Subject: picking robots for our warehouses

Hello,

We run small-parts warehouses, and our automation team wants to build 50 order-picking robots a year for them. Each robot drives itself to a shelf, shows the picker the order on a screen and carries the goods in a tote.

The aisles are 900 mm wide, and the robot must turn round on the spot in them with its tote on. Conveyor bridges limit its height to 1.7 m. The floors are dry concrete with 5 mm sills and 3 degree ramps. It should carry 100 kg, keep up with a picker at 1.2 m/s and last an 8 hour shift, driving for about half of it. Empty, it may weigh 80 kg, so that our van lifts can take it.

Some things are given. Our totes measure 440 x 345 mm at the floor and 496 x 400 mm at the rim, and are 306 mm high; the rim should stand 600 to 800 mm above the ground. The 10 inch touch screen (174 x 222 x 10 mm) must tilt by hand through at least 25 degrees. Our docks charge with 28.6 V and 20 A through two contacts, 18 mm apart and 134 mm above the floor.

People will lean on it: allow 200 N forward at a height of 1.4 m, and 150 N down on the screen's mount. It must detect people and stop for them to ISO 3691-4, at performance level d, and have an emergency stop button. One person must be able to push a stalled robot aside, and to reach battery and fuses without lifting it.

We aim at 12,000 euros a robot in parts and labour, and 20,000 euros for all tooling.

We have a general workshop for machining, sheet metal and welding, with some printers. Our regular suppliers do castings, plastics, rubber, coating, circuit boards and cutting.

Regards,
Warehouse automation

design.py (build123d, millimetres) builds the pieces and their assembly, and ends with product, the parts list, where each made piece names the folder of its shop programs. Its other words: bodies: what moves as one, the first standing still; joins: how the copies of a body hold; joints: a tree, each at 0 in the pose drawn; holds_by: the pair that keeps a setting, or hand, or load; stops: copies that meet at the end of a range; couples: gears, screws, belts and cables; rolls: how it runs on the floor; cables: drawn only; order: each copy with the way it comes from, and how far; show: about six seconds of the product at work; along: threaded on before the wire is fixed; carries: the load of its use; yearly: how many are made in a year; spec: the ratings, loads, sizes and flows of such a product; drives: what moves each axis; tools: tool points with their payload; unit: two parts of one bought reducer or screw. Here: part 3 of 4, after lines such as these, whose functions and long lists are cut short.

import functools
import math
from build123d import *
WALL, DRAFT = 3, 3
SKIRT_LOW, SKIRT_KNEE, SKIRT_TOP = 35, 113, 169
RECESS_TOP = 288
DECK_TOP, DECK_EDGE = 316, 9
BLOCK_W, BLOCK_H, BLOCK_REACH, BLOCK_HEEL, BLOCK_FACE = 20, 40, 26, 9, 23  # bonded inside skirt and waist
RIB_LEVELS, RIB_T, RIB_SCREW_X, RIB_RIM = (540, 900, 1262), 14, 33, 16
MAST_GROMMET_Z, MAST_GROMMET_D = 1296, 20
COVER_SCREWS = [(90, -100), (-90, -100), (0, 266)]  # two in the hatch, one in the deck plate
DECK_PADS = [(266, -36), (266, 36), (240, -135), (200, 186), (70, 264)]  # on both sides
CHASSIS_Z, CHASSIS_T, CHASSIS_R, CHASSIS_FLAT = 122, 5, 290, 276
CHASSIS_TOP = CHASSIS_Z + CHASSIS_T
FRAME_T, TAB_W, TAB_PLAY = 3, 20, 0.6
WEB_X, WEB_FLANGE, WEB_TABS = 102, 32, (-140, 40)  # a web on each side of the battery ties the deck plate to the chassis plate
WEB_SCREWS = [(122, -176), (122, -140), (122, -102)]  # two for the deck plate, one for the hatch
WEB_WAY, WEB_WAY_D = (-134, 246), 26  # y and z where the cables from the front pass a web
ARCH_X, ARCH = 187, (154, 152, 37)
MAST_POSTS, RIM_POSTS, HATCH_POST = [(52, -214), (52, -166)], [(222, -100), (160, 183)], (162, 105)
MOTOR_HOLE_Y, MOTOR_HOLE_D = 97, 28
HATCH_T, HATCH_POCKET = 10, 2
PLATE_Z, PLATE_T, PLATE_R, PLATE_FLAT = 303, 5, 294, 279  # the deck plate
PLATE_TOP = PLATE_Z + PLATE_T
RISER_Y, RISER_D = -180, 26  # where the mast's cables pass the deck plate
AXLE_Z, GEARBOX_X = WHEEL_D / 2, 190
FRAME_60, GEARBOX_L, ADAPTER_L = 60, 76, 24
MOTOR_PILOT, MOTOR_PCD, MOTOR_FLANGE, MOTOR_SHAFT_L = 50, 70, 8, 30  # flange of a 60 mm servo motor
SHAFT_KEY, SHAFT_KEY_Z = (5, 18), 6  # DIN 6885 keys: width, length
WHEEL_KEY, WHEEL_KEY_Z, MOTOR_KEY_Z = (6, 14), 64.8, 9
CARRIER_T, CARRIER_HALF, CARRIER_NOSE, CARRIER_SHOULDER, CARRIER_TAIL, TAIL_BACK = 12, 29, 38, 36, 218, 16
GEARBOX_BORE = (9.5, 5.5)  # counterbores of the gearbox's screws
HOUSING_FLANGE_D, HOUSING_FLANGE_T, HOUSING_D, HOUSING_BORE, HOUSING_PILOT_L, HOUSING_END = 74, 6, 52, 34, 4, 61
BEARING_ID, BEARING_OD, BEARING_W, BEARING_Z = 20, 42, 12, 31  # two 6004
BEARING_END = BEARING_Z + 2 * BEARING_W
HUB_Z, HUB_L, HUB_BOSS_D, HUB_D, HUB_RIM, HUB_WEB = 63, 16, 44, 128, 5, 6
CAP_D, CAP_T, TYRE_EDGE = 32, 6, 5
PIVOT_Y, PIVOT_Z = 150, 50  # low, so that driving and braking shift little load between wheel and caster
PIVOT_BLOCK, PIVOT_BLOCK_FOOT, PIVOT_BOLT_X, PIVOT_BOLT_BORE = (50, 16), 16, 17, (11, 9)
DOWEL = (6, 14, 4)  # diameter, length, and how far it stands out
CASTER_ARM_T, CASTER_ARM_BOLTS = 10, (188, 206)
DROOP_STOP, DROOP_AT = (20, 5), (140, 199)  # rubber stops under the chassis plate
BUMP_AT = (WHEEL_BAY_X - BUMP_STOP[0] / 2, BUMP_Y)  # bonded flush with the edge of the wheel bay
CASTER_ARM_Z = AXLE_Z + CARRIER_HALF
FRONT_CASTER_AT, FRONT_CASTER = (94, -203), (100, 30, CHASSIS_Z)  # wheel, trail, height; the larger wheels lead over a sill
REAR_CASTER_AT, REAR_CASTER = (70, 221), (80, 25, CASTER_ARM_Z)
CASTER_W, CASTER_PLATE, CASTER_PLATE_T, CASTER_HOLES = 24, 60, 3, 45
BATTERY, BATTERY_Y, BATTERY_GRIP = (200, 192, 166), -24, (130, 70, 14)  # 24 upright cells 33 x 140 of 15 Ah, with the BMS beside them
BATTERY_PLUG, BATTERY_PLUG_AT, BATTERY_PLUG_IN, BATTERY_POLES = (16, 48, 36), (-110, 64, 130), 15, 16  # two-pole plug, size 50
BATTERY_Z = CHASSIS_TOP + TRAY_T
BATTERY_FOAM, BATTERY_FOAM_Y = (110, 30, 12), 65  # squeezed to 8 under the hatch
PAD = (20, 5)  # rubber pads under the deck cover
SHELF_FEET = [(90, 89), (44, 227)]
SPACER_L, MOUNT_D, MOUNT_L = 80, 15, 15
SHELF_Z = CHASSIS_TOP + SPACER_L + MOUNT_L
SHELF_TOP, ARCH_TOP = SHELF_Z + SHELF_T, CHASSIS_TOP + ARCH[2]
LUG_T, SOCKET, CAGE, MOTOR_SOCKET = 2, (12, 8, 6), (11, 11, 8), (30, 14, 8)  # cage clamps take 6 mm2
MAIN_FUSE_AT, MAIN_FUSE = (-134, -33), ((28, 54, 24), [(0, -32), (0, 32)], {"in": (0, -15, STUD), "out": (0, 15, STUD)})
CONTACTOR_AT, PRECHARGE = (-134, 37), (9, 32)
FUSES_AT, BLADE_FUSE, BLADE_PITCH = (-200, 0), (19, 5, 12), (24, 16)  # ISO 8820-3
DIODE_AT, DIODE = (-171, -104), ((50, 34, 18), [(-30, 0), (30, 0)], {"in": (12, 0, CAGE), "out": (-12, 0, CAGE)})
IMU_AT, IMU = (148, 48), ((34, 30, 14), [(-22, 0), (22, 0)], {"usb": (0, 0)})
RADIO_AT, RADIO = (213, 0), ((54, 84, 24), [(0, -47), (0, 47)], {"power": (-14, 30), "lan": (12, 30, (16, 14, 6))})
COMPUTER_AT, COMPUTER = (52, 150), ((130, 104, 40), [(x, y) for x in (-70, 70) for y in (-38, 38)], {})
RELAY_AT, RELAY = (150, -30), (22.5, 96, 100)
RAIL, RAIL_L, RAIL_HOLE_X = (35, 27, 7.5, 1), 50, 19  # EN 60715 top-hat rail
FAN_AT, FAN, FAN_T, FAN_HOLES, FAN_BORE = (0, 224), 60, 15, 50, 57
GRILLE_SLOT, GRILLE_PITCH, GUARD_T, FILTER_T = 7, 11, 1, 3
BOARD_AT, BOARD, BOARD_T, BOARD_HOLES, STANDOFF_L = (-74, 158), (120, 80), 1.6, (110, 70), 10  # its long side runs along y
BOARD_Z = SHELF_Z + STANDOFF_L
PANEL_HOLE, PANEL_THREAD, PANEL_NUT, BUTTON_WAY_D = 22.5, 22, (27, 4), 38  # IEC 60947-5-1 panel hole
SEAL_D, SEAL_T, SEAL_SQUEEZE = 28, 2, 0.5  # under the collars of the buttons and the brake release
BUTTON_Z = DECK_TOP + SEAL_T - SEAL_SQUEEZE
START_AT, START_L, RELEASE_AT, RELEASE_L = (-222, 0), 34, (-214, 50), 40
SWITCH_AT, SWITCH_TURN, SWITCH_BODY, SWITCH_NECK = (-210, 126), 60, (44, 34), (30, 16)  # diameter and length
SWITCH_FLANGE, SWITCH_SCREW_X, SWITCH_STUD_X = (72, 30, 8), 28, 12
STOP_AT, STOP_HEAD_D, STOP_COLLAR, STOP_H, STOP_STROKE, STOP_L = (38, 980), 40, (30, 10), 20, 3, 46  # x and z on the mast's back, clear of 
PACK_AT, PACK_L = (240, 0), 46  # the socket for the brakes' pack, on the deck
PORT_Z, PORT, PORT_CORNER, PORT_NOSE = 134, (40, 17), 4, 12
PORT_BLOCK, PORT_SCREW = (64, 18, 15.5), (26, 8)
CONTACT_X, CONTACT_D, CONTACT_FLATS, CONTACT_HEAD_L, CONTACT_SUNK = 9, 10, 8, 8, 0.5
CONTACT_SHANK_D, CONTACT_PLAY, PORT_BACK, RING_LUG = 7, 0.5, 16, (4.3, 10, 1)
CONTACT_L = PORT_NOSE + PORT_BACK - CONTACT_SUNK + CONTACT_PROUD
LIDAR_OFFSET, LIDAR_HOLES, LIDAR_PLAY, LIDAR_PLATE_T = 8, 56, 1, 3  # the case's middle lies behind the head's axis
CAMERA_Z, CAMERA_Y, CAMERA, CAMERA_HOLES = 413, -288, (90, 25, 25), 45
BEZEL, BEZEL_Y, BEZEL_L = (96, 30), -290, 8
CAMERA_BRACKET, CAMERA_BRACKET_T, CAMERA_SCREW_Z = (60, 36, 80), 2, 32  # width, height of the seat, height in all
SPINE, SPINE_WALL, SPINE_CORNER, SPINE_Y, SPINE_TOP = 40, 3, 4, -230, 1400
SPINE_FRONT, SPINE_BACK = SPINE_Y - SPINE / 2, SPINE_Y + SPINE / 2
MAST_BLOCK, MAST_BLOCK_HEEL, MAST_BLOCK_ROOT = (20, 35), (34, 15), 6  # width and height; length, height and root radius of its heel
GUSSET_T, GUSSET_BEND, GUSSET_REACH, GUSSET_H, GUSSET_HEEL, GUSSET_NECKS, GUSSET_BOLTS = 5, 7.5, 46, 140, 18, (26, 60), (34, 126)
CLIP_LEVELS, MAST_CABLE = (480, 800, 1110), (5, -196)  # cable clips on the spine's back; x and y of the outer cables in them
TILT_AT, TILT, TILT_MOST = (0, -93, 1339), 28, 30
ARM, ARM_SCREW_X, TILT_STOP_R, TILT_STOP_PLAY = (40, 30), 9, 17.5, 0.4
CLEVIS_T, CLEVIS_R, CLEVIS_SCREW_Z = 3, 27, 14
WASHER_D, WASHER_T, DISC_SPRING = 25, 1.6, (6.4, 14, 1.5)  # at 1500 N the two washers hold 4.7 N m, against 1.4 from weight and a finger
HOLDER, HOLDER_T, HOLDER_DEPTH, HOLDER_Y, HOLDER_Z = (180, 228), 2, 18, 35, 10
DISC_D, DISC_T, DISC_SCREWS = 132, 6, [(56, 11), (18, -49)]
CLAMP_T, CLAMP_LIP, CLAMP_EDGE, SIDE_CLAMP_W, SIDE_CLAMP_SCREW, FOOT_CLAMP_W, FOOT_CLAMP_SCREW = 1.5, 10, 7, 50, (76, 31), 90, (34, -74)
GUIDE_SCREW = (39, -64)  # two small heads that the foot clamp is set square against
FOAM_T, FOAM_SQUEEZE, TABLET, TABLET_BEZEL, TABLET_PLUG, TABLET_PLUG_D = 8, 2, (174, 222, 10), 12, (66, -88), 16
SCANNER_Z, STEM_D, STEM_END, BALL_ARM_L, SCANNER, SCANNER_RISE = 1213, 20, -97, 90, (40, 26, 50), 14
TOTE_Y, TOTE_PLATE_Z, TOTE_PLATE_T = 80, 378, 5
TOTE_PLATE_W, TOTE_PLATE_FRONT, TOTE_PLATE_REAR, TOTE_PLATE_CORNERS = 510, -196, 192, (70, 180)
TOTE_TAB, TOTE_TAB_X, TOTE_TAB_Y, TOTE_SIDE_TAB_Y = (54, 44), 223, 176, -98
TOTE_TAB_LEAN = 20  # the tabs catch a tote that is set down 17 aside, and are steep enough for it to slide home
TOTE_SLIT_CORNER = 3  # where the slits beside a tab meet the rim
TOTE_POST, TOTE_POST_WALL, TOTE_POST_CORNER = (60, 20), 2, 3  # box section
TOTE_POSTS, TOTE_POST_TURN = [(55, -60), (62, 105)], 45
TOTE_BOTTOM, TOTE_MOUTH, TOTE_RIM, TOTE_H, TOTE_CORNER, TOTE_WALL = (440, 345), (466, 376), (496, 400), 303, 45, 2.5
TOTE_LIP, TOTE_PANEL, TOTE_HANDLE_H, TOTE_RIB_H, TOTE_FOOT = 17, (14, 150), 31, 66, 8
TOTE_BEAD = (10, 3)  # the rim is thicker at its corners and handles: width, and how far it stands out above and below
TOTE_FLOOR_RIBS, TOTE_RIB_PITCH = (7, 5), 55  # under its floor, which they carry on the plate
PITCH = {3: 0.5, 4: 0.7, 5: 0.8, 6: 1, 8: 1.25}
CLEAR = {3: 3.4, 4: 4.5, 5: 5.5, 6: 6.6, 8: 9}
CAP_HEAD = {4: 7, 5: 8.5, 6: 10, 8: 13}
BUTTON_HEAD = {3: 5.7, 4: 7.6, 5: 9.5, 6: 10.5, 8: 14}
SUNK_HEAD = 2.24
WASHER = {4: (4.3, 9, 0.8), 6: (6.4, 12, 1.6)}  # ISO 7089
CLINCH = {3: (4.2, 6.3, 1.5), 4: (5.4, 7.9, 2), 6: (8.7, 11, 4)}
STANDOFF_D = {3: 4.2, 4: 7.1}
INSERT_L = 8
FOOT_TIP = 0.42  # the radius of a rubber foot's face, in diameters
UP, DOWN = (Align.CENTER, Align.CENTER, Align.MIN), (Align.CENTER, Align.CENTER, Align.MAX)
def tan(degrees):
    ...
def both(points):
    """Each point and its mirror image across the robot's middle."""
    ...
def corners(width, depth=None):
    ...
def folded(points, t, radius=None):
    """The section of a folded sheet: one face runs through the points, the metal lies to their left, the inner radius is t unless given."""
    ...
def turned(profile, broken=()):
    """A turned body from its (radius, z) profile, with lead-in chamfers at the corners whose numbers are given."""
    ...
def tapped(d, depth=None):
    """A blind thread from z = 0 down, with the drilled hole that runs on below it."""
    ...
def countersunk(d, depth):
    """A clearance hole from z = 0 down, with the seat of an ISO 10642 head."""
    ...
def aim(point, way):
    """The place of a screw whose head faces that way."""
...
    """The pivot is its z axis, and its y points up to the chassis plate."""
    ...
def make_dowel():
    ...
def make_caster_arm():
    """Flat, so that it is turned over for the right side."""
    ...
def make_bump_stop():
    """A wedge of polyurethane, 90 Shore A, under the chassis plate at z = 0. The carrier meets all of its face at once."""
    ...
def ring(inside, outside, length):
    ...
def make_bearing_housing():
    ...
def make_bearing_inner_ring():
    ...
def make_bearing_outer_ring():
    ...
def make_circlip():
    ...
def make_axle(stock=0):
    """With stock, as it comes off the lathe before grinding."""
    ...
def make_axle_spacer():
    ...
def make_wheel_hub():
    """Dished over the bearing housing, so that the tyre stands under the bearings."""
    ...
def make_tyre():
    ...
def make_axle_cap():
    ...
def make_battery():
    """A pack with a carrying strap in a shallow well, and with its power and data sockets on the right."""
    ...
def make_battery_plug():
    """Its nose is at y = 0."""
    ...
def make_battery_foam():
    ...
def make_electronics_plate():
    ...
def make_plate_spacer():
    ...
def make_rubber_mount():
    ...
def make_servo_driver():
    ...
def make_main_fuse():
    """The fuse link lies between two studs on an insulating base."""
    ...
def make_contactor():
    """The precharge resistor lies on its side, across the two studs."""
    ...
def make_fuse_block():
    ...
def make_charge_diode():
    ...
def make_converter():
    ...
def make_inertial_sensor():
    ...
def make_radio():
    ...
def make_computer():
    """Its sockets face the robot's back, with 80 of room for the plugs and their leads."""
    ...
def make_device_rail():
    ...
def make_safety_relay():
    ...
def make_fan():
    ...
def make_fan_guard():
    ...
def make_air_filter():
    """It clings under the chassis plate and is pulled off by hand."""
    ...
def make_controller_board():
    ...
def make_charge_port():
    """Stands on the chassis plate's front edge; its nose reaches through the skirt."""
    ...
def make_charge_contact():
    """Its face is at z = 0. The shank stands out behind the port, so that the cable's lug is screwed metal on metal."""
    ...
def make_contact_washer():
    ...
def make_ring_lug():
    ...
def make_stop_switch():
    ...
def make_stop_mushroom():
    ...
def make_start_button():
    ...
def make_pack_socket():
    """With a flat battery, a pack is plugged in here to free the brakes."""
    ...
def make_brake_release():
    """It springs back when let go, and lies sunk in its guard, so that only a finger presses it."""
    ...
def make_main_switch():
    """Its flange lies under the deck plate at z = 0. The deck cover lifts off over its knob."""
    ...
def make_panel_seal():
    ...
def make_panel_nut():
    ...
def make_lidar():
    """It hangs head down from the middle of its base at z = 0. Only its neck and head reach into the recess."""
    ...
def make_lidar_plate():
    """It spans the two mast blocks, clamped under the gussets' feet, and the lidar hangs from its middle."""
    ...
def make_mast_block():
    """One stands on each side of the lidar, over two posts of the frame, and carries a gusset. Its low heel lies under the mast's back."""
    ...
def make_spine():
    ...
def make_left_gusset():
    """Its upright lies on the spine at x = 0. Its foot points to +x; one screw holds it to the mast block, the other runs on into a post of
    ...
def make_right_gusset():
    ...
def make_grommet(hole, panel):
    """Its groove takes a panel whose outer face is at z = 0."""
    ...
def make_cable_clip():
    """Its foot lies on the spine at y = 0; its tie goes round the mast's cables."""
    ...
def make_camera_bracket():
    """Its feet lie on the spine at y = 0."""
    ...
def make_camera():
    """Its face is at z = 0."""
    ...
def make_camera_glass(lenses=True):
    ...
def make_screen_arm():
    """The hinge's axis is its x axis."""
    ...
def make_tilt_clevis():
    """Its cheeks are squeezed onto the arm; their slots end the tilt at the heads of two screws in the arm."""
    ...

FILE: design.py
def make_screen_disc():
    """Like the holder and all on it, it lies flat in its own coordinates, with z toward the glass and the holder's back at z = 0."""
    with BuildPart() as disc:
        with BuildSketch():
            Circle(DISC_D / 2)
            with Locations(*both(DISC_SCREWS)):
                Circle(CLEAR[4] / 2, mode=Mode.SUBTRACT)
            with Locations(*DISC_THREADS):
                Circle(2.5, mode=Mode.SUBTRACT)
        extrude(amount=-DISC_T)
    return disc.part


def make_screen_holder():
    relief = 2.5 * HOLDER_T
    with BuildPart() as holder:
        for plane, half, length in ((Plane.XZ, HOLDER[0] / 2, HOLDER[1] / 2), (Plane.YZ, HOLDER[1] / 2, HOLDER[0] / 2)):
            extrude(plane * folded([(-half, HOLDER_DEPTH), (-half, 0), (half, 0), (half, HOLDER_DEPTH)], HOLDER_T), length - relief, both=True)
        with Locations(*both(DISC_SCREWS), *CLAMP_SCREWS):
            Hole(CLINCH[4][0] / 2)
        with Locations(*both([GUIDE_SCREW])):
            Hole(CLINCH[3][0] / 2)
        with Locations(TABLET_PLUG):
            Hole(TABLET_PLUG_D / 2)
    return holder.part


def make_screen_foam():
    with BuildPart() as foam:
        with BuildSketch(Plane.XY.offset(HOLDER_T)):
            RectangleRounded(2 * DISC_SCREWS[0][0] - 14, TABLET[1] - 20, 8)
            with Locations(*both(DISC_SCREWS[1:])):
                Circle(6, mode=Mode.SUBTRACT)
            for ends in zip(both([FOOT_CLAMP_SCREW]), both([GUIDE_SCREW])):
                SlotArc(Edge.make_line(*ends), 12, mode=Mode.SUBTRACT)
        extrude(amount=FOAM_T)
    return foam.part


def make_tablet():
    with BuildPart() as tablet:
        with BuildSketch(Plane.XY.offset(HOLDER_T + FOAM_T - FOAM_SQUEEZE)):
            RectangleRounded(*TABLET[:2], 8)
        extrude(amount=TABLET[2])
        add(make_tablet_glass(), mode=Mode.SUBTRACT)
    return tablet.part


def make_tablet_glass():
    with BuildPart() as glass:
        with Locations((0, 0, HOLDER_DEPTH)):
            Box(TABLET[0] - 2 * TABLET_BEZEL, TABLET[1] - 2 * TABLET_BEZEL, 1, align=DOWN)
    return glass.part


def screen_clamp(edge, screw, screws, width):
    """Reaches from its screws on the holder's back round the edge at +x onto the tablet."""
    web = edge + 1
    with BuildPart() as clamp:
        extrude(Plane.XZ * folded([(web - CLAMP_LIP, HOLDER_DEPTH), (web, HOLDER_DEPTH), (web, 0), (screw - CLAMP_EDGE, 0)], CLAMP_T), width / 2, both=True)
        with Locations(*[(screw, y) for y in screws]):
            Hole(CLEAR[4] / 2)
    return clamp.part


def make_side_clamp():
    return screen_clamp(HOLDER[0] / 2, SIDE_CLAMP_SCREW[0], [0], SIDE_CLAMP_W)


def make_foot_clamp():
    return screen_clamp(HOLDER[1] / 2, -FOOT_CLAMP_SCREW[1], [FOOT_CLAMP_SCREW[0], -FOOT_CLAMP_SCREW[0]], FOOT_CLAMP_W)


def make_scanner_stem():
    length = STEM_END - SPINE_BACK
    with BuildPart() as stem:
        add(turned([(0, 0), (STEM_D / 2, 0), (STEM_D / 2, length), (0, length)], (1, 2)))
        with Locations((0, 0, length), aim((0, 0, 0), (0, 0, -1))):
            add(tapped(6), mode=Mode.SUBTRACT)
    return stem.part


def make_ball_arm():
    """Two ball studs in a clamp with a tommy screw, along y."""
    with BuildPart() as arm:
        with BuildSketch(Plane.YZ):
            with Locations((BALL_ARM_L / 2, 0)):
                SlotOverall(BALL_ARM_L - 14, 30)
        extrude(amount=14, both=True)
        fillet(arm.edges().filter_by(Axis.X, reverse=True), 7)
        with Locations(aim((0, BALL_ARM_L / 2, 0), (0, 1, 0))):
            Cylinder(7, BALL_ARM_L)
            Cylinder(3, BALL_ARM_L + 20)
        with Locations(aim((0, 24, 0), (1, 0, 0))):
            Cylinder(6, 28, align=UP)
        with Locations((23, 24, 10)):
            Cylinder(2.5, 48, rotation=(20, 0, 0))
    return arm.part


def make_scanner():
    """Its thread is at the origin; it looks back and down at the tote."""
    with BuildPart() as scanner:
        with Locations((0, 0, SCANNER_RISE)):
            Box(*SCANNER, align=(Align.CENTER, Align.MIN, Align.CENTER))
        fillet(scanner.edges().filter_by(Axis.X), 6)
        with Locations((0, SCANNER[1], SCANNER_RISE)):
            Box(SCANNER[0] - 12, 4, SCANNER[2] - 26, mode=Mode.SUBTRACT)
        with Locations(aim((0, 0, 0), (0, 1, 0))):
            Cylinder(3, 12, align=UP, mode=Mode.SUBTRACT)
    return scanner.part


# Tote
def make_tote_post():
    """Welded under the tote plate. Its foot stands in a pocket of the hatch, and one long screw runs through it."""
    with BuildPart() as post:
        with BuildSketch():
            RectangleRounded(*TOTE_POST, TOTE_POST_CORNER)
            RectangleRounded(*(side - 2 * TOTE_POST_WALL for side in TOTE_POST), TOTE_POST_CORNER - TOTE_POST_WALL, mode=Mode.SUBTRACT)
        extrude(amount=TOTE_PLATE_Z - TOTE_POST_Z)
    return post.part


def make_tote_plate():
    """Four tabs, bent up out of its edge, lead the tote in and keep it from sliding."""
    t, (width, height) = TOTE_PLATE_T, TOTE_TAB
    tabs = [Location((x, y), angle) for x, y, angle in TOTE_TABS]
    with BuildPart() as tab:
        root = t * tan(45 - TOTE_TAB_LEAN / 2)
        extrude(Plane.XZ * folded([(-4 * t, 0), (root, 0), (root + height * tan(TOTE_TAB_LEAN), height)], t), width / 2, both=True)
        fillet(tab.edges().filter_by(Axis.Y, reverse=True).group_by(Axis.Z)[-1], 14)
    with BuildPart() as plate:
        with BuildSketch() as outline:
            with Locations((0, TOTE_PLATE_FRONT)):
                Rectangle(TOTE_PLATE_W, TOTE_PLATE_REAR - TOTE_PLATE_FRONT, align=(Align.CENTER, Align.MIN))
            fillet(outline.vertices().group_by(Axis.Y)[-1], TOTE_PLATE_CORNERS[1])
            fillet(outline.vertices().group_by(Axis.Y)[0], TOTE_PLATE_CORNERS[0])
            with Locations(*tabs), Locations((-2 * t, 0)):
                RectangleRounded(2 * height, width + 2 * t, 1, align=(Align.MIN, Align.CENTER), mode=Mode.SUBTRACT)
            mouths = [(place * Location((width / 2, way * (width / 2 + t)))).position for place in tabs for way in (1, -1)]
            fillet([outline.vertices().sort_by_distance(mouth)[0] for mouth in mouths], TOTE_SLIT_CORNER)
        extrude(amount=t)
        with Locations(*[(x, y, t) for x, y in TOTE_PLATE_SCREWS]):  # sunk, so that nothing stands proud of the load's face
            add(countersunk(6, t), mode=Mode.SUBTRACT)
        with Locations(*tabs):
            add(tab.part)
    return plate.part


def tote_body(inset, low, high):
    """The tapered box, with a sunk panel in each end."""
    with BuildPart() as body:
        for z in (low, high):
            width, depth = (a + (b - a) * z / TOTE_H - 2 * inset for a, b in zip(TOTE_BOTTOM, TOTE_MOUTH))
            half, sunk = TOTE_PANEL[1] / 2 + inset, width / 2 - TOTE_PANEL[0]
            with BuildSketch(Plane.XY.offset(z)):
                RectangleRounded(width, depth, TOTE_CORNER - inset)
                with PolarLocations(0, 2):
                    Polygon((sunk, 8 - half), (width / 2 + 2, -half), (width / 2 + 2, half), (sunk, half - 8), align=None, mode=Mode.SUBTRACT)
        loft(ruled=True)
    return body.part


def make_tote():
    grip = TOTE_RIM[0] / 2
    with BuildPart() as floor_ribs:
        with GridLocations(TOTE_RIB_PITCH, 0, TOTE_FLOOR_RIBS[0], 1):
            Box(TOTE_WALL, TOTE_BOTTOM[1], TOTE_FOOT, align=UP)
        with GridLocations(0, TOTE_RIB_PITCH, 1, TOTE_FLOOR_RIBS[1]):
            Box(TOTE_BOTTOM[0], TOTE_WALL, TOTE_FOOT, align=UP)
        add(tote_body(TOTE_WALL, -1, TOTE_FOOT + 1), mode=Mode.INTERSECT)
    with BuildPart() as tote:
        with BuildSketch(Plane.XY.offset(TOTE_H)):
            RectangleRounded(*TOTE_RIM, TOTE_CORNER)
        extrude(amount=-TOTE_LIP)
        with BuildSketch(Plane.XY.offset(TOTE_H - TOTE_WALL)):
            RectangleRounded(TOTE_RIM[0] - 2 * TOTE_WALL, TOTE_RIM[1] - 2 * TOTE_WALL, TOTE_CORNER - TOTE_WALL)
        extrude(amount=-TOTE_LIP, mode=Mode.SUBTRACT)
        with Locations((0, 0, TOTE_H)), PolarLocations(grip - TOTE_WALL / 2, 2):  # handles, each between two ribs
            Box(TOTE_WALL, TOTE_PANEL[1] + 10, TOTE_HANDLE_H, align=DOWN)
            with Locations(*[(-11, y * (TOTE_PANEL[1] / 2 + 3), 0) for y in (1, -1)]):
                Box(22, 4, TOTE_RIB_H, align=DOWN)
        with BuildSketch(Plane.XY.offset(TOTE_H - TOTE_LIP / 2)):
            with Locations(*corners(*TOTE_RIM)):
                Rectangle(2 * TOTE_CORNER, 2 * TOTE_CORNER)
            Rectangle(TOTE_RIM[0], TOTE_PANEL[1] + 10)
            RectangleRounded(*TOTE_RIM, TOTE_CORNER, mode=Mode.INTERSECT)
            RectangleRounded(*(side - 2 * TOTE_BEAD[0] for side in TOTE_RIM), TOTE_CORNER - TOTE_BEAD[0], mode=Mode.SUBTRACT)
        extrude(amount=TOTE_LIP / 2 + TOTE_BEAD[1], both=True)
        add(tote_body(0, 0, TOTE_H - 1))
        add(tote_body(TOTE_WALL, TOTE_FOOT + TOTE_WALL, TOTE_H + 1), mode=Mode.SUBTRACT)
        add(tote_body(10, -1, TOTE_FOOT), mode=Mode.SUBTRACT)
        add(floor_ribs.part)
    return tote.part


# Standard parts
def socket_screw(d, length, head):
    """The shank points to -z; head is the head's profile from the shank to the top."""
    with BuildPart() as screw:
        add(turned([(0, -length), (0.39 * d, -length), (d / 2, 0.11 * d - length), *head, (0, head[-1][1])]))
        with BuildSketch(Plane.XY.offset(head[-1][1])):
            RegularPolygon(0.31 * d, 6, major_radius=False)
        extrude(amount=-0.35 * d, mode=Mode.SUBTRACT)
    return screw.part


@functools.cache
def make_cap_screw(d, length):
    r = CAP_HEAD[d] / 2
    return socket_screw(d, length, [(d / 2, 0), (r, 0), (r, 0.9 * d), (r - 0.1 * d, d)])


@functools.cache
def make_button_screw(d, length):
    r = BUTTON_HEAD[d] / 2
    return socket_screw(d, length, [(d / 2, 0), (r, 0), (r, 0.08 * d), (0.82 * r, 0.3 * d), (0.4 * d, 0.55 * d)])


@functools.cache
def make_sunk_screw(d, length):
    return socket_screw(d, length, [(d / 2, (1 - SUNK_HEAD) * d / 2), (SUNK_HEAD * d / 2, 0)])


@functools.cache
def make_lock_nut():
    with BuildPart() as nut:  # ISO 7040 M6
        with BuildSketch():
            RegularPolygon(5, 6, major_radius=False)
        extrude(amount=5.2)
        Cylinder(4.5, 7, align=UP)
        Hole(3)
    return nut.part


@functools.cache
def make_clinch_nut(d):
    shank, body, height = CLINCH[d]
    with BuildPart() as nut:
        add(turned([(d / 2, -0.9), (shank / 2, -0.9), (shank / 2, 0), (body / 2, 0), (body / 2, height), (d / 2, height)]))
    return nut.part


@functools.cache
def make_standoff(d):
    return ring(d, STANDOFF_D[d], STANDOFF_L)


@functools.cache
def make_insert(d):
    with BuildPart() as insert:
        Cylinder((d + 1) / 2, INSERT_L, align=DOWN)
        Hole(d / 2)
    return insert.part


@functools.cache
def make_washer(d):
    return ring(*WASHER[d])


@functools.cache
def make_rubber_foot(d, height):
    with BuildPart() as foot:
        Cone(FOOT_TIP * d, d / 2, height, align=DOWN)
    return foot.part


def make_friction_washer():
    return ring(WASHER[6][0], WASHER_D, WASHER_T)


def make_disc_spring():
    return ring(*DISC_SPRING)


X, Y, Z = Vector(1, 0, 0), Vector(0, 1, 0), Vector(0, 0, 1)
SIDES = {"left": 1, "right": -1}
DRIVES = [Location(Plane((side * GEARBOX_X, 0, AXLE_Z), x_dir=(0, 1, 0), z_dir=(side, 0, 0))) for side in SIDES.values()]
MOTORS = [drive * Location((0, 0, -GEARBOX_L)) for drive in DRIVES]
PIVOTS = [drive * Location(seat) for drive, seat in zip(DRIVES, PIVOT_SEATS)]
BUSHES = [Location(Plane((side * (GEARBOX_X + z), PIVOT_Y, PIVOT_Z), x_dir=(0, side * way, 0), z_dir=(side * way, 0, 0)))
          for z, way in BUSH_SEATS for side in SIDES.values()]
BATTERY_SEAT, SWITCH_SEAT, BOARD_SEAT = Location((0, BATTERY_Y, BATTERY_Z)), Location((*SWITCH_AT, PLATE_Z), SWITCH_TURN), Location((*BOARD_AT, BOARD_Z), -90)
HALVES = [Location(), Location((0, 0, 0), 180)]  # front and rear
HINGE = Location(TILT_AT, (TILT, 0, 0))
SCREEN = HINGE * Location(Plane((0, HOLDER_Y, HOLDER_Z), x_dir=(-1, 0, 0), z_dir=(0, 1, 0)))
CAMERA_SEAT = Location(Plane((0, CAMERA_Y, CAMERA_Z), x_dir=(1, 0, 0), z_dir=(0, -1, 0)))
STOP_SEAT = aim((STOP_AT[0], MAST_BACK + SEAL_T - SEAL_SQUEEZE, STOP_AT[1]), Y)
CONTACTS = both([(CONTACT_X, -CHASSIS_FLAT - PORT_NOSE + CONTACT_SUNK, PORT_Z)])
CLEVIS_HALF = ARM[0] / 2 + WASHER_T + CLEVIS_T


def on(points, z, way=Z):
    """Places on one level, facing up or down."""
    return [aim((x, y, z), way) for x, y in points]


def stand(point, z):
    return Location((*point, z))


def within(frames, places):
    return [frame * place for frame in frames for place in places]


def copies(places, piece):
    return [place * piece for place in places]


if __name__ == "__main__":
    assembly = Compound(children=[
        Location((0, 0, CHASSIS_Z)) * make_chassis_plate(),  # Chassis plate-1
        Location((0, 0, CHASSIS_TOP)) * make_left_web(),  # Left web-1
        Location((0, 0, CHASSIS_TOP)) * make_right_web(),  # Right web-1
        *copies(on(both(WEB_SCREWS), PLATE_Z - FRAME_T, -Z), make_clinch_nut(6)),  # Deck nut
        Location((ARCH_X, 0, CHASSIS_TOP)) * make_left_arch(),  # Left arch-1
        Location((-ARCH_X, 0, CHASSIS_TOP)) * make_right_arch(),  # Right arch-1
        *copies(on(FRAME_POSTS, CHASSIS_TOP), make_frame_post()),  # Frame post
        *copies([stand(p, CHASSIS_TOP) for p in POST_WEBS], make_post_web()),  # Post web
        *copies([stand(p, CHASSIS_Z) for p in both([BUMP_AT])], make_bump_stop()),  # Bump stop
        *copies(on(both([DROOP_AT]), CHASSIS_Z), make_rubber_foot(*DROOP_STOP)),  # Droop stop
        *copies(on(MOTOR_HOLES, CHASSIS_TOP), make_grommet(MOTOR_HOLE_D, CHASSIS_T)),  # Motor grommet
        *copies([aim((side * (WEB_X + FRAME_T), *WEB_WAY), X * side) for side in SIDES.values()], make_grommet(WEB_WAY_D, FRAME_T)),  # Web grommet

        *copies(DRIVES, make_drive_carrier()),  # Drive carrier
        *copies(PIVOTS, make_pivot_pin()),  # Pivot pin
        *copies(BUSHES, make_pivot_bush()),  # Pivot bush
        *copies(BUSHES, make_pivot_block()),  # Pivot block
        *copies(on(DOWELS, CHASSIS_Z + DOWEL[2] - DOWEL[1]), make_dowel()),  # Pivot dowel
        *copies(on(PIVOT_BOLTS, PIVOT_Z - PIVOT_BLOCK_FOOT + PIVOT_BOLT_BORE[1], -Z), make_cap_screw(6, 90)),  # Pivot bolt
        *copies(on(PIVOT_BOLTS, CHASSIS_TOP), make_clinch_nut(6)),  # Pivot nut
        *copies([Location((0, 0, CASTER_ARM_Z)), Location((0, 0, CASTER_ARM_Z + CASTER_ARM_T), (0, 180, 0))], make_caster_arm()),  # Caster arm
        *copies(on(both(TAIL_BOLTS), AXLE_Z - CARRIER_HALF, -Z), make_cap_screw(8, 70)),  # Tail bolt
        *copies(DRIVES, make_gearbox_case()),  # Gearbox case
        *copies(DRIVES, make_gearbox_input()),  # Gearbox input
        *copies(DRIVES, make_gearbox_output()),  # Gearbox output
        *copies(DRIVES, make_shaft_key()),  # Shaft key
        *copies(within(MOTORS, [Location((0, 0, MOTOR_KEY_Z - SHAFT_KEY_Z))]), make_shaft_key()),  # Motor key
        *copies(within(DRIVES, on(GEARBOX_SCREWS, CARRIER_T - GEARBOX_BORE[1])), make_cap_screw(5, 16)),  # Gearbox screw
        *copies(MOTORS, make_motor_stator()),  # Motor stator
        *copies(MOTORS, make_motor_rotor()),  # Motor rotor
        *copies(MOTORS, make_motor_brake()),  # Motor brake
        *copies(MOTORS, make_motor_encoder()),  # Motor encoder
        *copies(within(MOTORS, on(MOTOR_SCREWS, -MOTOR_FLANGE, -Z)), make_cap_screw(5, 16)),  # Motor screw
        *copies(DRIVES, make_axle()),  # Axle
        *copies(DRIVES, make_bearing_housing()),  # Bearing housing

        *copies(within(DRIVES, on(HOUSING_SCREWS, CARRIER_T + HOUSING_FLANGE_T)), make_cap_screw(5, 16)),  # Housing screw
        *copies(within(DRIVES, [Location((0, 0, BEARING_Z + k * BEARING_W)) for k in (0, 1)]), make_bearing_inner_ring()),  # Bearing inner ring
        *copies(within(DRIVES, [Location((0, 0, BEARING_Z + k * BEARING_W)) for k in (0, 1)]), make_bearing_outer_ring()),  # Bearing outer ring
        *copies(within(DRIVES, [Location((0, 0, BEARING_END))]), make_circlip()),  # Circlip
        *copies(DRIVES, make_axle_spacer()),  # Axle spacer
        *copies(DRIVES, make_wheel_key()),  # Wheel key
        *copies(DRIVES, make_wheel_hub()),  # Wheel hub
        *copies(DRIVES, make_tyre()),  # Tyre
        *copies(within(DRIVES, [Location((0, 0, HUB_Z + HUB_L))]), make_axle_cap()),  # Axle cap
        *copies(within(DRIVES, [Location((0, 0, HUB_Z + HUB_L + CAP_T))]), make_sunk_screw(6, 20)),  # Axle screw

        *copies([Location(p) for p in CASTER_SEATS[:2]], make_caster_plate()),  # Front caster plate
        *copies([Location(p) for p in CASTER_SEATS[:2]], make_caster_fork(*FRONT_CASTER)),  # Front caster fork
        *copies([aim(p, X) for p in CASTER_AXLES[:2]], make_caster_wheel(FRONT_CASTER[0])),  # Front caster wheel
        *copies([Location(p) for p in CASTER_SEATS[2:]], make_caster_plate()),  # Rear caster plate
        *copies([Location(p) for p in CASTER_SEATS[2:]], make_caster_fork(*REAR_CASTER)),  # Rear caster fork
        *copies([aim(p, X) for p in CASTER_AXLES[2:]], make_caster_wheel(REAR_CASTER[0])),  # Rear caster wheel
        *copies(on(CASTER_BOLTS, CHASSIS_Z - CASTER_PLATE_T, -Z), make_cap_screw(6, 16)),  # Caster bolt
        *copies(on(CASTER_SCREWS, CASTER_ARM_Z - CASTER_PLATE_T, -Z), make_cap_screw(6, 12)),  # Caster screw
        *copies(on(CASTER_BOLTS, CHASSIS_TOP), make_clinch_nut(6)),  # Caster nut

        BATTERY_SEAT * make_battery(),  # Battery-1
        BATTERY_SEAT * Location(BATTERY_PLUG_AT) * make_battery_plug(),  # Battery plug-1
        Location((0, BATTERY_Y, CHASSIS_TOP)) * make_battery_tray(),  # Battery tray-1
        *copies([Location((0, BATTERY_Y + way * BATTERY_FOAM_Y, PLATE_Z)) for way in (-1, 1)], make_battery_foam()),  # Battery foam
        *copies([stand(p, CHASSIS_TOP) for p in DRIVERS], make_servo_driver()),  # Servo driver
        stand(CONVERTERS[0], CHASSIS_TOP) * make_converter(),  # Converter-1
        stand(CONVERTERS[1], CHASSIS_TOP) * make_converter(),  # Control supply-1
        stand(DIODE_AT, CHASSIS_TOP) * make_charge_diode(),  # Charge diode-1
        stand(MAIN_FUSE_AT, ARCH_TOP) * make_main_fuse(),  # Main fuse-1
        stand(CONTACTOR_AT, ARCH_TOP) * make_contactor(),  # Contactor-1
        stand(FUSES_AT, ARCH_TOP) * make_fuse_block(),  # Fuse block-1
        stand(IMU_AT, ARCH_TOP) * make_inertial_sensor(),  # Inertial sensor-1
        stand(RADIO_AT, ARCH_TOP) * make_radio(),  # Radio-1
        *copies(on(GEAR_SCREWS, CHASSIS_TOP + LUG_T) + on(POWER_SCREWS + SIGNAL_SCREWS, ARCH_TOP + LUG_T), make_button_screw(4, 8)),  # Gear screw
        stand(RELAY_AT, ARCH_TOP) * make_device_rail(),  # Device rail-1
        *copies(on(RAIL_SCREWS, ARCH_TOP + RAIL[3]), make_button_screw(4, 6)),  # Rail screw
        stand(RELAY_AT, ARCH_TOP) * make_safety_relay(),  # Safety relay-1
        stand(FAN_AT, CHASSIS_Z) * make_air_filter(),  # Air filter-1
        stand(FAN_AT, CHASSIS_TOP) * make_fan(),  # Fan-1
        stand(FAN_AT, CHASSIS_TOP + FAN_T) * make_fan_guard(),  # Fan guard-1
        *copies(on(FAN_SCREWS, CHASSIS_TOP + FAN_T + GUARD_T), make_button_screw(4, 20)),  # Fan screw
        Location((0, -CHASSIS_FLAT, CHASSIS_TOP)) * make_charge_port(),  # Charge port-1
        *copies([Location(p, (90, 0, 0)) for p in CONTACTS], make_charge_contact()),  # Charge contact
        *copies([aim((x, y + CONTACT_L, z), -Y) for x, y, z in CONTACTS], make_contact_washer()),  # Contact washer
        *copies([aim((x, y + CONTACT_L, z), Y) for x, y, z in CONTACTS], make_ring_lug()),  # Ring lug
        *copies([aim((x, y + CONTACT_L + RING_LUG[2], z), Y) for x, y, z in CONTACTS], make_button_screw(4, 8)),  # Contact screw
        *copies(on(PORT_SCREWS, CHASSIS_TOP + PORT_BLOCK[2]), make_button_screw(4, 20)),  # Port screw

        *copies(on(both(SHELF_FEET), CHASSIS_TOP), make_plate_spacer()),  # Plate spacer
        *copies(on(both(SHELF_FEET), CHASSIS_TOP + SPACER_L), make_rubber_mount()),  # Rubber mount
        Location((0, 0, SHELF_Z)) * make_electronics_plate(),  # Electronics plate-1
        *copies(on(both(SHELF_FEET), SHELF_TOP), make_button_screw(5, 8)),  # Mount screw
        *copies(on(UNIT_SCREWS, SHELF_Z, -Z), make_clinch_nut(4)),  # Unit nut
        *copies(on(BOARD_SCREWS, SHELF_Z), make_standoff(3)),  # Board standoff
        stand(COMPUTER_AT, SHELF_TOP) * make_computer(),  # Computer-1
        *copies(on(UNIT_SCREWS, SHELF_TOP + LUG_T), make_button_screw(4, 8)),  # Unit screw
        BOARD_SEAT * make_controller_board(),  # Controller board-1
        *copies(on(BOARD_SCREWS, BOARD_Z + BOARD_T), make_button_screw(3, 8)),  # Board screw

        HALVES[0] * make_front_skirt(),  # Front skirt-1
        HALVES[1] * make_rear_skirt(),  # Rear skirt-1
        *copies([Location((x, y, CHASSIS_Z), angle - 90) for (x, y), angle in zip(SKIRT_SCREWS, SKIRT_BLOCKS)], make_shell_block()),  # Shell block
        *copies([Location((x, y, PLATE_Z - BLOCK_H), angle - 90) * Rotation(180, 0, 0) for (x, y), angle in zip(WAIST_SCREWS, WAIST_BLOCKS)], make_shell_block()),  # Shell block
        *copies(on(SKIRT_SCREWS, CHASSIS_Z - BLOCK_H, -Z), make_button_screw(5, 45)),  # Skirt screw
        *copies(within(HALVES, [Location((0, 0, SKIRT_TOP))]), make_light_wall()),  # Light wall
        *copies(within(HALVES, [Location((0, 0, SKIRT_TOP))]), make_led_strip()),  # LED strip
        *copies(within(HALVES, [Location((0, 0, SKIRT_TOP))]), make_diffuser()),  # Diffuser
        Location() * make_front_waist(),  # Front waist-1
        Location() * make_rear_waist(),  # Rear waist-1
        Location() * make_left_splice(),  # Left splice-1
        Location() * make_right_splice(),  # Right splice-1
        Location((0, 0, RECESS_TOP)) * make_brow(),  # Brow-1
        *copies(on(WAIST_SCREWS + BROW_SCREWS, PLATE_Z), make_insert(5)),  # Waist insert
        *copies(on(WAIST_SCREWS + BROW_SCREWS, PLATE_TOP), make_button_screw(5, 12)),  # Waist screw

        Location((0, 0, PLATE_Z)) * make_deck_plate(),  # Deck plate-1
        *copies(on(both(RIM_POSTS), PLATE_TOP), make_button_screw(8, 20)),  # Deck screw
        *copies(on(both(WEB_SCREWS[:2]), PLATE_TOP), make_button_screw(6, 16)),  # Web screw
        stand((0, RISER_Y), PLATE_TOP) * make_grommet(RISER_D, PLATE_T),  # Riser grommet-1
        stand(COVER_SCREWS[2], PLATE_Z) * make_standoff(4),  # Cover standoff-1
        *copies(on(both(DECK_PADS), PLATE_TOP, -Z), make_rubber_foot(*PAD)),  # Deck pad
        stand(LIDAR_AT, LIDAR_Z) * make_lidar(),  # Lidar-1
        stand(LIDAR_AT, GUSSET_Z) * make_lidar_plate(),  # Lidar plate-1
        *copies(on(LIDAR_SCREWS, GUSSET_Z), make_sunk_screw(3, 8)),  # Lidar screw
        SWITCH_SEAT * make_main_switch(),  # Main switch-1
        *copies(on(SWITCH_SCREWS, PLATE_TOP), make_button_screw(5, 12)),  # Switch screw
        Location() * make_deck_cover(),  # Deck cover-1
        *copies(on(COVER_SCREWS, DECK_TOP), make_button_screw(4, 10)),  # Cover screw
        *copies([*on(PANEL_PLACES, BUTTON_Z - SEAL_T), STOP_SEAT * Location((0, 0, -SEAL_T))], make_panel_seal()),  # Panel seal
        STOP_SEAT * make_stop_switch(),  # Stop switch-1
        STOP_SEAT * make_stop_mushroom(),  # Stop mushroom-1
        stand(PACK_AT, BUTTON_Z) * make_pack_socket(),  # Pack socket-1
        stand(START_AT, BUTTON_Z) * make_start_button(),  # Start button-1
        stand(RELEASE_AT, BUTTON_Z) * make_brake_release(),  # Brake release-1
        *copies([*on(PANEL_PLACES, DECK_TOP - WALL), aim((STOP_AT[0], MAST_BACK - WALL, STOP_AT[1]), Y)], make_panel_nut()),  # Panel nut

        *copies([stand(p, PLATE_TOP) for p in both(MAST_POSTS[:1])], make_mast_block()),  # Mast block
        *copies(on(both(MAST_POSTS[1:]), PLATE_TOP + MAST_BLOCK_HEEL[1]), make_cap_screw(8, 35)),  # Heel screw
        Location((0, SPINE_Y, GUSSET_Z)) * make_spine(),  # Spine-1
        Location((SPINE / 2, SPINE_Y, GUSSET_Z)) * make_left_gusset(),  # Left gusset-1
        Location((-SPINE / 2, SPINE_Y, GUSSET_Z)) * make_right_gusset(),  # Right gusset-1
        *copies([Location((0, SPINE_BACK, z)) for z in CLIP_LEVELS], make_cable_clip()),  # Cable clip
        *copies(on(both([MAST_TOE]), GUSSET_Z + GUSSET_T), make_cap_screw(8, 25)),  # Gusset screw
        *copies(on(both(MAST_POSTS[:1]), GUSSET_Z + GUSSET_T), make_cap_screw(8, 60)),  # Gusset bolt
        *copies([aim((SPINE / 2 + GUSSET_T, SPINE_Y + y, GUSSET_Z + z), X) for y, z in SPINE_BOLTS], make_cap_screw(6, 60)),  # Spine bolt
        *copies([aim((-SPINE / 2 - GUSSET_T, SPINE_Y + y, GUSSET_Z + z), -X) for y, z in SPINE_BOLTS], make_lock_nut()),  # Spine nut
        Location((0, SPINE_FRONT, CAMERA_Z)) * make_camera_bracket(),  # Camera bracket-1
        *copies([aim((0, SPINE_FRONT - CAMERA_BRACKET_T, CAMERA_Z + way * CAMERA_SCREW_Z), -Y) for way in (1, -1)], make_button_screw(3, 6)),  # Bracket screw
        CAMERA_SEAT * make_camera(),  # Camera-1
        CAMERA_SEAT * make_camera_glass(),  # Camera glass-1
        *copies(within([CAMERA_SEAT], on(both([(CAMERA_HOLES / 2, 0)]), -CAMERA[2] - CAMERA_BRACKET_T, -Z)), make_button_screw(3, 6)),  # Camera screw
        CAMERA_SEAT * Location((0, 0, CAMERA_Y - BEZEL_Y - BEZEL_L)) * make_camera_bezel(),  # Camera bezel-1
        Location() * make_mast_front(),  # Mast front-1
        Location() * make_mast_rear(),  # Mast rear-1
        aim((0, MAST_BACK, MAST_GROMMET_Z), Y) * make_grommet(MAST_GROMMET_D, WALL),  # Mast grommet-1
        Location() * make_lower_rib(),  # Lower rib-1
        Location() * make_middle_rib(),  # Middle rib-1
        Location() * make_upper_rib(),  # Upper rib-1
        *copies([aim((0, SPINE_FRONT, z), Y) for z in RIB_LEVELS], make_insert(5)),  # Rib insert
        *copies([aim((0, SPINE_FRONT + SPINE_WALL, z), Y) for z in RIB_LEVELS], make_cap_screw(5, 12)),  # Rib screw
        *copies([aim((x, MAST_BACK - WALL, z), Y) for x, z in MAST_SCREWS], make_insert(4)),  # Mast insert
        *copies([aim((x, MAST_BACK, z), Y) for x, z in MAST_SCREWS], make_button_screw(4, 10)),  # Mast screw

        Location(TILT_AT) * make_screen_arm(),  # Screen arm-1
        aim((0, SPINE_BACK, SCANNER_Z), Y) * make_scanner_stem(),  # Scanner stem-1
        *copies([aim((x, SPINE_BACK - SPINE_WALL, z), -Y) for x, z in ARM_SCREWS], make_cap_screw(6, 16)),  # Arm screw
        Location((0, STEM_END, SCANNER_Z)) * make_ball_arm(),  # Ball arm-1
        Location((0, STEM_END + BALL_ARM_L, SCANNER_Z)) * make_scanner(),  # Scanner-1
        *copies([Location(TILT_AT) * aim((side * ARM[0] / 2, -TILT_STOP_R, 0), X * side) for side in (1, -1)], make_cap_screw(5, 10)),  # Tilt stop
        *copies([HINGE * aim(X * side * ARM[0] / 2, X * side) for side in (1, -1)], make_friction_washer()),  # Friction washer
        HINGE * make_tilt_clevis(),  # Tilt clevis-1
        HINGE * aim(-X * CLEVIS_HALF, -X) * make_cap_screw(6, 60),  # Tilt bolt-1
        HINGE * aim(X * CLEVIS_HALF, X) * make_disc_spring(),  # Disc spring-1
        HINGE * aim(X * (CLEVIS_HALF + DISC_SPRING[2]), X) * make_lock_nut(),  # Tilt nut-1
        *copies([HINGE * aim((0, HOLDER_Y - DISC_T - CLEVIS_T, way * CLEVIS_SCREW_Z), -Y) for way in (1, -1)], make_button_screw(5, 8)),  # Clevis screw
        SCREEN * make_screen_disc(),  # Screen disc-1
        SCREEN * make_screen_holder(),  # Screen holder-1
        *copies(within([SCREEN], on(both(DISC_SCREWS) + CLAMP_SCREWS, HOLDER_T)), make_clinch_nut(4)),  # Holder nut
        *copies(within([SCREEN], on(both(DISC_SCREWS), -DISC_T, -Z)), make_button_screw(4, 10)),  # Disc screw
        *copies(within([SCREEN], on(both([GUIDE_SCREW]), HOLDER_T)), make_clinch_nut(3)),  # Guide nut
        *copies(within([SCREEN], on(both([GUIDE_SCREW]), 0, -Z)), make_button_screw(3, 6)),  # Guide screw
        SCREEN * make_screen_foam(),  # Screen foam-1
        SCREEN * make_tablet(),  # Tablet-1
        SCREEN * make_tablet_glass(),  # Tablet glass-1
        *copies([SCREEN * Location((0, SIDE_CLAMP_SCREW[1], 0), angle) for angle in (0, 180)], make_side_clamp()),  # Side clamp
        SCREEN * Location((0, 0, 0), -90) * make_foot_clamp(),  # Foot clamp-1
        *copies(within([SCREEN], on(CLAMP_SCREWS, -CLAMP_T, -Z)), make_washer(4)),  # Clamp washer
        *copies(within([SCREEN], on(CLAMP_SCREWS, -CLAMP_T - WASHER[4][2], -Z)), make_button_screw(4, 8)),  # Clamp screw

        Location((0, 0, PLATE_Z)) * make_deck_hatch(),  # Deck hatch-1
        *copies(on(HATCH_SCREWS, PLATE_Z + HATCH_T), make_sunk_screw(6, 20)),  # Hatch screw
        *copies(on(HATCH_POSTS, PLATE_Z + HATCH_T), make_sunk_screw(8, 25)),  # Hatch bolt
        *copies(within([Location((0, 0, TOTE_POST_Z))], TOTE_POST_PLACES), make_tote_post()),  # Tote post
        *copies(on(both(TOTE_POSTS), TOTE_PLATE_Z + TOTE_PLATE_T), make_sunk_screw(6, 80)),  # Post screw
        Location((0, TOTE_Y, TOTE_PLATE_Z)) * make_tote_plate(),  # Tote plate-1
        Location((0, TOTE_Y, TOTE_PLATE_Z + TOTE_PLATE_T)) * make_tote(),  # Tote-1
    ])


def every(name, count, first=1):
    return [f"{name}-{k}" for k in range(first, first + count)]


def share(name, index, each=1):
    """The copies of a piece that belong to one drive, caster or half."""
    return every(name, each, index * each + 1)


def put(pieces, way=None, travel=40):
    step = {"put": [pieces] if isinstance(pieces, str) else pieces}
    return step if way is None else {**step, "from": list(way), "travel": travel}


def group(name, steps, way, travel):
    """Built on the bench, then fitted as one."""
    return [{"group": name, "steps": steps}, put(f"@{name}", way, travel)]


def joined(pieces, to, how):
    return [[piece, to, how] for piece in pieces]


def made(material, finish, **more):
    return {"material": material, "finish": finish, **more}


def bought(name, finish, grams, **more):
    return {"bought": name, "finish": finish, "grams": grams, **more}


def thread(d, start, end, male=False, pitch=None):
    return {"male": male, "d": d, "pitch": pitch or PITCH[d], "from": list(start), "to": list(end)}


def panel_thread(length, male=True):
    return [thread(PANEL_THREAD, (0, 0, 0), (0, 0, -length), male, 1)]


WHITE, BLACK, FRAME_COAT, ALUMINIUM = "#f2f0ec plastic", "#1c1c1e paint", "#3a3c40 paint", "aluminium"
GEARBOX = "planetary gearbox 60 mm 15:1, 30 N m, with lip seal"
MOTOR = "brushless servo motor 60 mm 24 V 200 W 3000 rpm with spring-applied brake 1.3 N m and encoder"
STOP_BUTTON = "emergency stop button 22 mm, latching, 3 NC contacts 30 V 3 A"
STEREO_CAMERA = "stereo depth camera 90 x 25 x 25, USB 5 V 3 W"
TOUCH_SCREEN = "touch screen 10 inch, USB-C 5 V 7 W with DisplayPort input"

MADE = {
    **{name: made("ABS", WHITE) for name in ("Front skirt", "Rear skirt", "Front waist", "Rear waist", "Brow", "Deck cover", "Mast front", "Mast rear",
                                             "Light wall", "Shell block")},
    **{name: made("PA12", WHITE) for name in ("Left splice", "Right splice")},
    **{name: made("PETG", WHITE) for name in ("Lower rib", "Middle rib", "Upper rib")},
    "Diffuser": made("acrylic", "#ff4a42 plastic"),
    "Camera bezel": made("ABS", "black plastic"),
    "Charge port": made("PA12", "black plastic"),
    "Charge contact": made("brass C360", "nickel"),
    "Chassis plate": made("structural steel S355", FRAME_COAT),
    **{name: made("mild steel S235", FRAME_COAT) for name in ("Battery tray", "Frame post", "Post web", "Left web", "Right web", "Left arch", "Right arch")},
    **{name: made("structural steel S355", "zinc steel") for name in ("Left gusset", "Right gusset", "Caster arm")},
    **{name: made("aluminium 6061-T6", ALUMINIUM) for name in ("Deck plate", "Drive carrier", "Bearing housing", "Wheel hub", "Axle cap",
                                                               "Spine", "Deck hatch", "Pivot block", "Lidar plate", "Mast block")},
    **{name: made("aluminium 5052-H32", ALUMINIUM) for name in ("Electronics plate", "Camera bracket")},
    **{name: made("aluminium 6061-T6", BLACK) for name in ("Screen arm", "Scanner stem", "Screen disc")},
    **{name: made("aluminium 5052-H32", BLACK) for name in ("Tilt clevis", "Screen holder", "Foot clamp")},
    **{name: made("stainless steel 304", "stainless steel") for name in ("Tote plate", "Tote post", "Side clamp")},
    **{name: made("steel C45", "blackened steel") for name in ("Axle", "Axle spacer", "Pivot pin")},
    "Tyre": made("rubber NR", "#3c3c3e rubber"),
    **{name: made("foam", "black foam") for name in ("Screen foam", "Battery foam")},
    "Controller board": made("FR4", "green plastic"),
    "Bump stop": made("rubber PU", "black rubber"),
}

# The screws of the drive units, rockers, casters and mast foot go in with medium thread-locker.
STANDARD = {
    "ISO4762 M5x10": ("Tilt stop",), "ISO4762 M5x12": ("Rib screw",),
    "ISO4762 M5x16": ("Gearbox screw", "Motor screw", "Housing screw"),
    "ISO4762 M6x12": ("Caster screw",), "ISO4762 M6x16": ("Arm screw", "Caster bolt"), "ISO4762 M6x60": ("Spine bolt", "Tilt bolt"),
    "ISO4762 M6x90": ("Pivot bolt",), "ISO4762 M8x25": ("Gusset screw",), "ISO4762 M8x35": ("Heel screw",), "ISO4762 M8x60": ("Gusset bolt",),
    "ISO4762 M8x70": ("Tail bolt",),
    "ISO7380 M3x6": ("Camera screw", "Bracket screw", "Guide screw"), "ISO7380 M3x8": ("Board screw",), "ISO7380 M4x6": ("Rail screw",),
    "ISO7380 M4x8": ("Gear screw", "Unit screw", "Contact screw", "Clamp screw"), "ISO7380 M4x10": ("Cover screw", "Mast screw", "Disc screw"),
    "ISO7380 M4x20": ("Fan screw", "Port screw"), "ISO7380 M5x8": ("Mount screw", "Clevis screw"),
    "ISO7380 M5x12": ("Waist screw", "Switch screw"), "ISO7380 M5x45": ("Skirt screw",), "ISO7380 M6x16": ("Web screw",), "ISO7380 M8x20": ("Deck screw",),
    "ISO10642 M3x8": ("Lidar screw",), "ISO10642 M6x20": ("Axle screw", "Hatch screw"), "ISO10642 M6x80": ("Post screw",), "ISO10642 M8x25": ("Hatch bolt",),
    "ISO7040 M6": ("Spine nut", "Tilt nut"), "ISO2338 6x14": ("Pivot dowel",),
    "CLINCH M3": ("Guide nut",), "CLINCH M4": ("Unit nut", "Holder nut"), "CLINCH M6": ("Caster nut", "Deck nut", "Pivot nut"),
    "STANDOFF M3x10": ("Board standoff",), "STANDOFF M4x10": ("Cover standoff",), "INSERT M4x8": ("Mast insert",), "INSERT M5x8": ("Waist insert", "Rib insert"),
    "ISO7089 M4": ("Clamp washer",), "BEARING 6004": ("Bearing inner ring", "Bearing outer ring"),
    "FOOT 20x5": ("Droop stop", "Deck pad"),
}
BRIGHT = ("Disc screw", "Clamp screw", "Guide screw", "Tilt bolt", "Mast screw", "Cover screw", "Post screw", "Contact screw")
UNITS = {
    "Gearbox case": bought(GEARBOX, "steel", 780, threads=[*(thread(5, (x, y, 0), (x, y, -12)) for x, y in GEARBOX_SCREWS),
                                                            *(thread(5, (x, y, -GEARBOX_L), (x, y, 12 - GEARBOX_L)) for x, y in MOTOR_SCREWS)]),
    "Gearbox input": bought(GEARBOX, "steel", 85),
    "Gearbox output": bought(GEARBOX, "steel", 235),
    "Motor stator": bought(MOTOR, BLACK, 720),
    "Motor rotor": bought(MOTOR, "steel", 310),
    "Motor brake": bought(MOTOR, "#55585c paint", 400),
    "Motor encoder": bought(MOTOR, "black plastic", 70),
    **{name: bought("parallel key DIN 6885 A 5 x 5 x 18", "steel", 3, material="steel C45") for name in ("Shaft key", "Motor key")},
    "Wheel key": bought("parallel key DIN 6885 AB 6 x 6 x 14", "steel", 4, material="steel C45"),
    "Circlip": bought("circlip DIN 472 42 x 1.75", "blackened steel", 6, material="spring steel", flexible=True),
    **{f"{end} caster {part}": bought(f"swivel castor {size[0]} mm, polyurethane, sealed races, 75 kg", finish, grams)
       for end, size, weights in (("Front", FRONT_CASTER, (150, 190, 170)), ("Rear", REAR_CASTER, (150, 160, 120)))
       for part, finish, grams in zip(("plate", "fork", "wheel"), ("zinc steel", "zinc steel", "#77787a rubber"), weights)},
    "Pivot bush": bought("flanged bush ISO 2795 16 x 20 x 16, oil-filled sintered bronze", "bronze", 14, material="sintered bronze"),
    "Battery": bought("LiFePO4 battery pack 25.6 V 45 Ah 60 A with BMS: protection circuit, balancer, thermistors, charge counter, CAN", "#26282c paint", 9500),
    "Battery plug": bought("battery connector, two poles, size 50, for 10 mm2", "#8a2a22 plastic", 45),
    "Main fuse": bought("MIDI fuse 58 V 60 A in a holder with two insulated studs", "#8a2a22 plastic", 60),
    "Contact washer": bought("rubber washer 7 x 11 x 3", "black rubber", 0.2, material="rubber EPDM"),
    "Charge diode": bought("ideal diode module 60 V 40 A", ALUMINIUM, 50),
    "Ring lug": bought("ring terminal M4 for 4 mm2", "nickel", 0.6, material="copper"),
    "Servo driver": bought("servo driver 20 to 60 V, 10 A, 30 A peak, CAN, with logic supply input, two-channel safe torque off with safe brake "
                           "output (PL d), brake release input, and the encoder's tracks looped through at 24 V", "#2a4a78 paint", 330),
    "Contactor": bought("DC contactor 24 V coil 100 A with mirror contact and precharge resistor 100 ohm", "black plastic", 240),
    "Fuse block": bought("blade fuse block 32 V 100 A, two banks of three ways of 30 A, with minus bus", "#8a2a22 plastic", 260),
    "Converter": bought("DC-DC converter 18 to 36 V in, 12 V 6 A out", ALUMINIUM, 130),
    "Control supply": bought("buck-boost DC-DC converter 18 to 36 V in, 24 V 3 A out", ALUMINIUM, 130),
    "Inertial sensor": bought("inertial sensor 9-axis, USB 5 V 0.3 W", "#d8721c plastic", 25),
    "Radio": bought("Wi-Fi client router 12 V 4 W", "#c8c8c8 plastic", 130),
    "Computer": bought("fanless computer 12 V 25 W, with one USB-C outlet of 5 V 3 A with DisplayPort, three USB-A outlets of 0.9 A, RS-232 and two Ethernet ports",
                       BLACK, 900),
    "Safety relay": bought("safety relay 24 V, ISO 13849-1 category 4 PL e, 20 ms, two inputs of two channels (one with monitored reset, one for OSSDs "
                           "with delayed automatic restart), three forcibly guided safety contacts, feedback loop", "#e0b818 plastic", 200),
    "Device rail": bought("top-hat rail EN 60715 35 x 7.5, 50 long", "zinc steel", 17, material="galvanised steel DX51D"),
    "Fan": bought("fan 60 x 15, 24 V 2 W", "black plastic", 40),
    "Fan guard": bought("finger guard 60 x 60", "zinc steel", 12),
    "Air filter": bought("dust filter 66 x 66 in a frame of magnet strip", "black plastic", 8),
    "LED strip": bought("RGB LED strip 24 V 7 W, self-adhesive, 800 long", "white plastic", 25),
    "Plate spacer": bought("hex spacer M5 x 80, male-female", "zinc steel", 50,
                           threads=[thread(5, (0, 0, 0), (0, 0, -6), True), thread(5, (0, 0, SPACER_L), (0, 0, SPACER_L - 12))]),
    "Rubber mount": bought("vibration mount 15 x 15 M5, male-female", "black rubber", 8,
                           threads=[thread(5, (0, 0, 0), (0, 0, -8), True), thread(5, (0, 0, MOUNT_L), (0, 0, MOUNT_L - 7))]),
    "Main switch": bought("battery isolator switch 32 V 100 A, flange mounting, M6 studs", "black plastic", 130,
                          threads=[thread(5, (x, 0, 0), (x, 0, -SWITCH_FLANGE[2])) for x in (SWITCH_SCREW_X, -SWITCH_SCREW_X)]),
    "Brake release": bought("momentary push button 22 mm with guard collar, 1 NO and 2 NC contacts 30 V 3 A", "#e0b818 plastic", 40, threads=panel_thread(14)),
    "Stop switch": bought(STOP_BUTTON, "#2a2022 plastic", 35, threads=panel_thread(14)),
    "Stop mushroom": bought(STOP_BUTTON, "#6e1a20 plastic", 12),
    "Start button": bought("push button 22 mm, 24 V 3 A", "black plastic", 30, threads=panel_thread(14)),
    "Pack socket": bought("low-voltage socket in a 22 mm housing, two poles, with a break contact on plus, 30 V 3 A", "black plastic", 35,
                          threads=panel_thread(14)),
    **{f"{name} grommet": bought(f"cable grommet {hole - 6} x {hole}", "black rubber", grams, material="rubber EPDM")
       for name, hole, grams in (("Mast", MAST_GROMMET_D, 2), ("Riser", RISER_D, 3), ("Web", WEB_WAY_D, 3), ("Motor", MOTOR_HOLE_D, 5))},
    "Cable clip": bought("self-adhesive cable tie mount 25 x 25, with tie", "black plastic", 2, material="PA6"),
    "Friction washer": bought("nylon penny washer 6.4 x 25 x 1.6", "black plastic", 1, material="PA6"),
    "Disc spring": bought("conical spring washer DIN 6796 M6", "blackened steel", 1.5, material="spring steel"),
    "Panel seal": bought("sealing washer 22 x 28 x 2", "black rubber", 1, material="rubber NBR"),
    "Panel nut": bought("panel nut M22 x 1", "nickel", 8, threads=panel_thread(PANEL_NUT[1], False)),
    "Lidar": bought("safety laser scanner 80 x 80 x 95, IEC 61496 type 3, ISO 13849-1 category 3 PL d, 24 V 6 W, protective field 3 m, 70 ms, OSSD pair, "
                    "two encoder inputs that switch its fields, scans by Ethernet", "#1e181c plastic", 600,
                    threads=[thread(3, (x, y, 0), (x, y, -7)) for x, y in corners(LIDAR_HOLES)]),
    "Camera": bought(STEREO_CAMERA, ALUMINIUM, 65, threads=[thread(3, (x, 0, -CAMERA[2]), (x, 0, 6 - CAMERA[2]))
                                                            for x in (CAMERA_HOLES / 2, -CAMERA_HOLES / 2)]),
    "Camera glass": bought(STEREO_CAMERA, "black plastic", 7),
    "Tablet": bought(TOUCH_SCREEN, "black plastic", 420),
    "Tablet glass": bought(TOUCH_SCREEN, "#141c28 plastic", 70),
    "Ball arm": bought("ball-joint mounting arm with M6 studs", BLACK, 110,
                       threads=[thread(6, (0, 0, 0), (0, -10, 0), True), thread(6, (0, BALL_ARM_L, 0), (0, BALL_ARM_L + 10, 0), True)]),
    "Scanner": bought("fixed-mount barcode scanner, USB 5 V 1.5 W", "black plastic", 70, threads=[thread(6, (0, 0, 0), (0, 12, 0))]),
    "Tote": bought("storage tote 496 x 400 x 306", "#33363a plastic", 1680, material="PP", prop=True),
}


def paired(name, index):
    """The two copies on one side, of four that are placed left and right in turn."""
    return every(name, 4)[index::2]


def drive_bodies(side, k):
    return {
        f"{side} carrier": [*(copy for name, each in (("Drive carrier", 1), ("Pivot pin", 1), ("Caster arm", 1), ("Caster screw", 4), ("Gearbox case", 1),
                                                      ("Gearbox screw", 4), ("Motor stator", 1), ("Motor brake", 1), ("Motor encoder", 1), ("Motor screw", 4),
                                                      ("Bearing housing", 1), ("Housing screw", 4), ("Bearing outer ring", 2), ("Circlip", 1))
                              for copy in share(name, k, each)), *paired("Tail bolt", k), f"Rear caster plate-{k + 1}"],
        f"{side} wheel": [copy for name, each in (("Wheel hub", 1), ("Tyre", 1), ("Axle", 1), ("Gearbox output", 1), ("Shaft key", 1),
                                                  ("Bearing inner ring", 2), ("Axle spacer", 1),
                                                  ("Wheel key", 1), ("Axle cap", 1), ("Axle screw", 1)) for copy in share(name, k, each)],
        f"{side} rotor": share("Motor rotor", k) + share("Motor key", k) + share("Gearbox input", k),
    }


def caster_parts(k):
    """The casters 1 and 2 are at the front, 3 and 4 at the rear."""
    return [f"Front caster {part}-{k}" if k <= 2 else f"Rear caster {part}-{k - 2}" for part in ("plate", "fork", "wheel")]
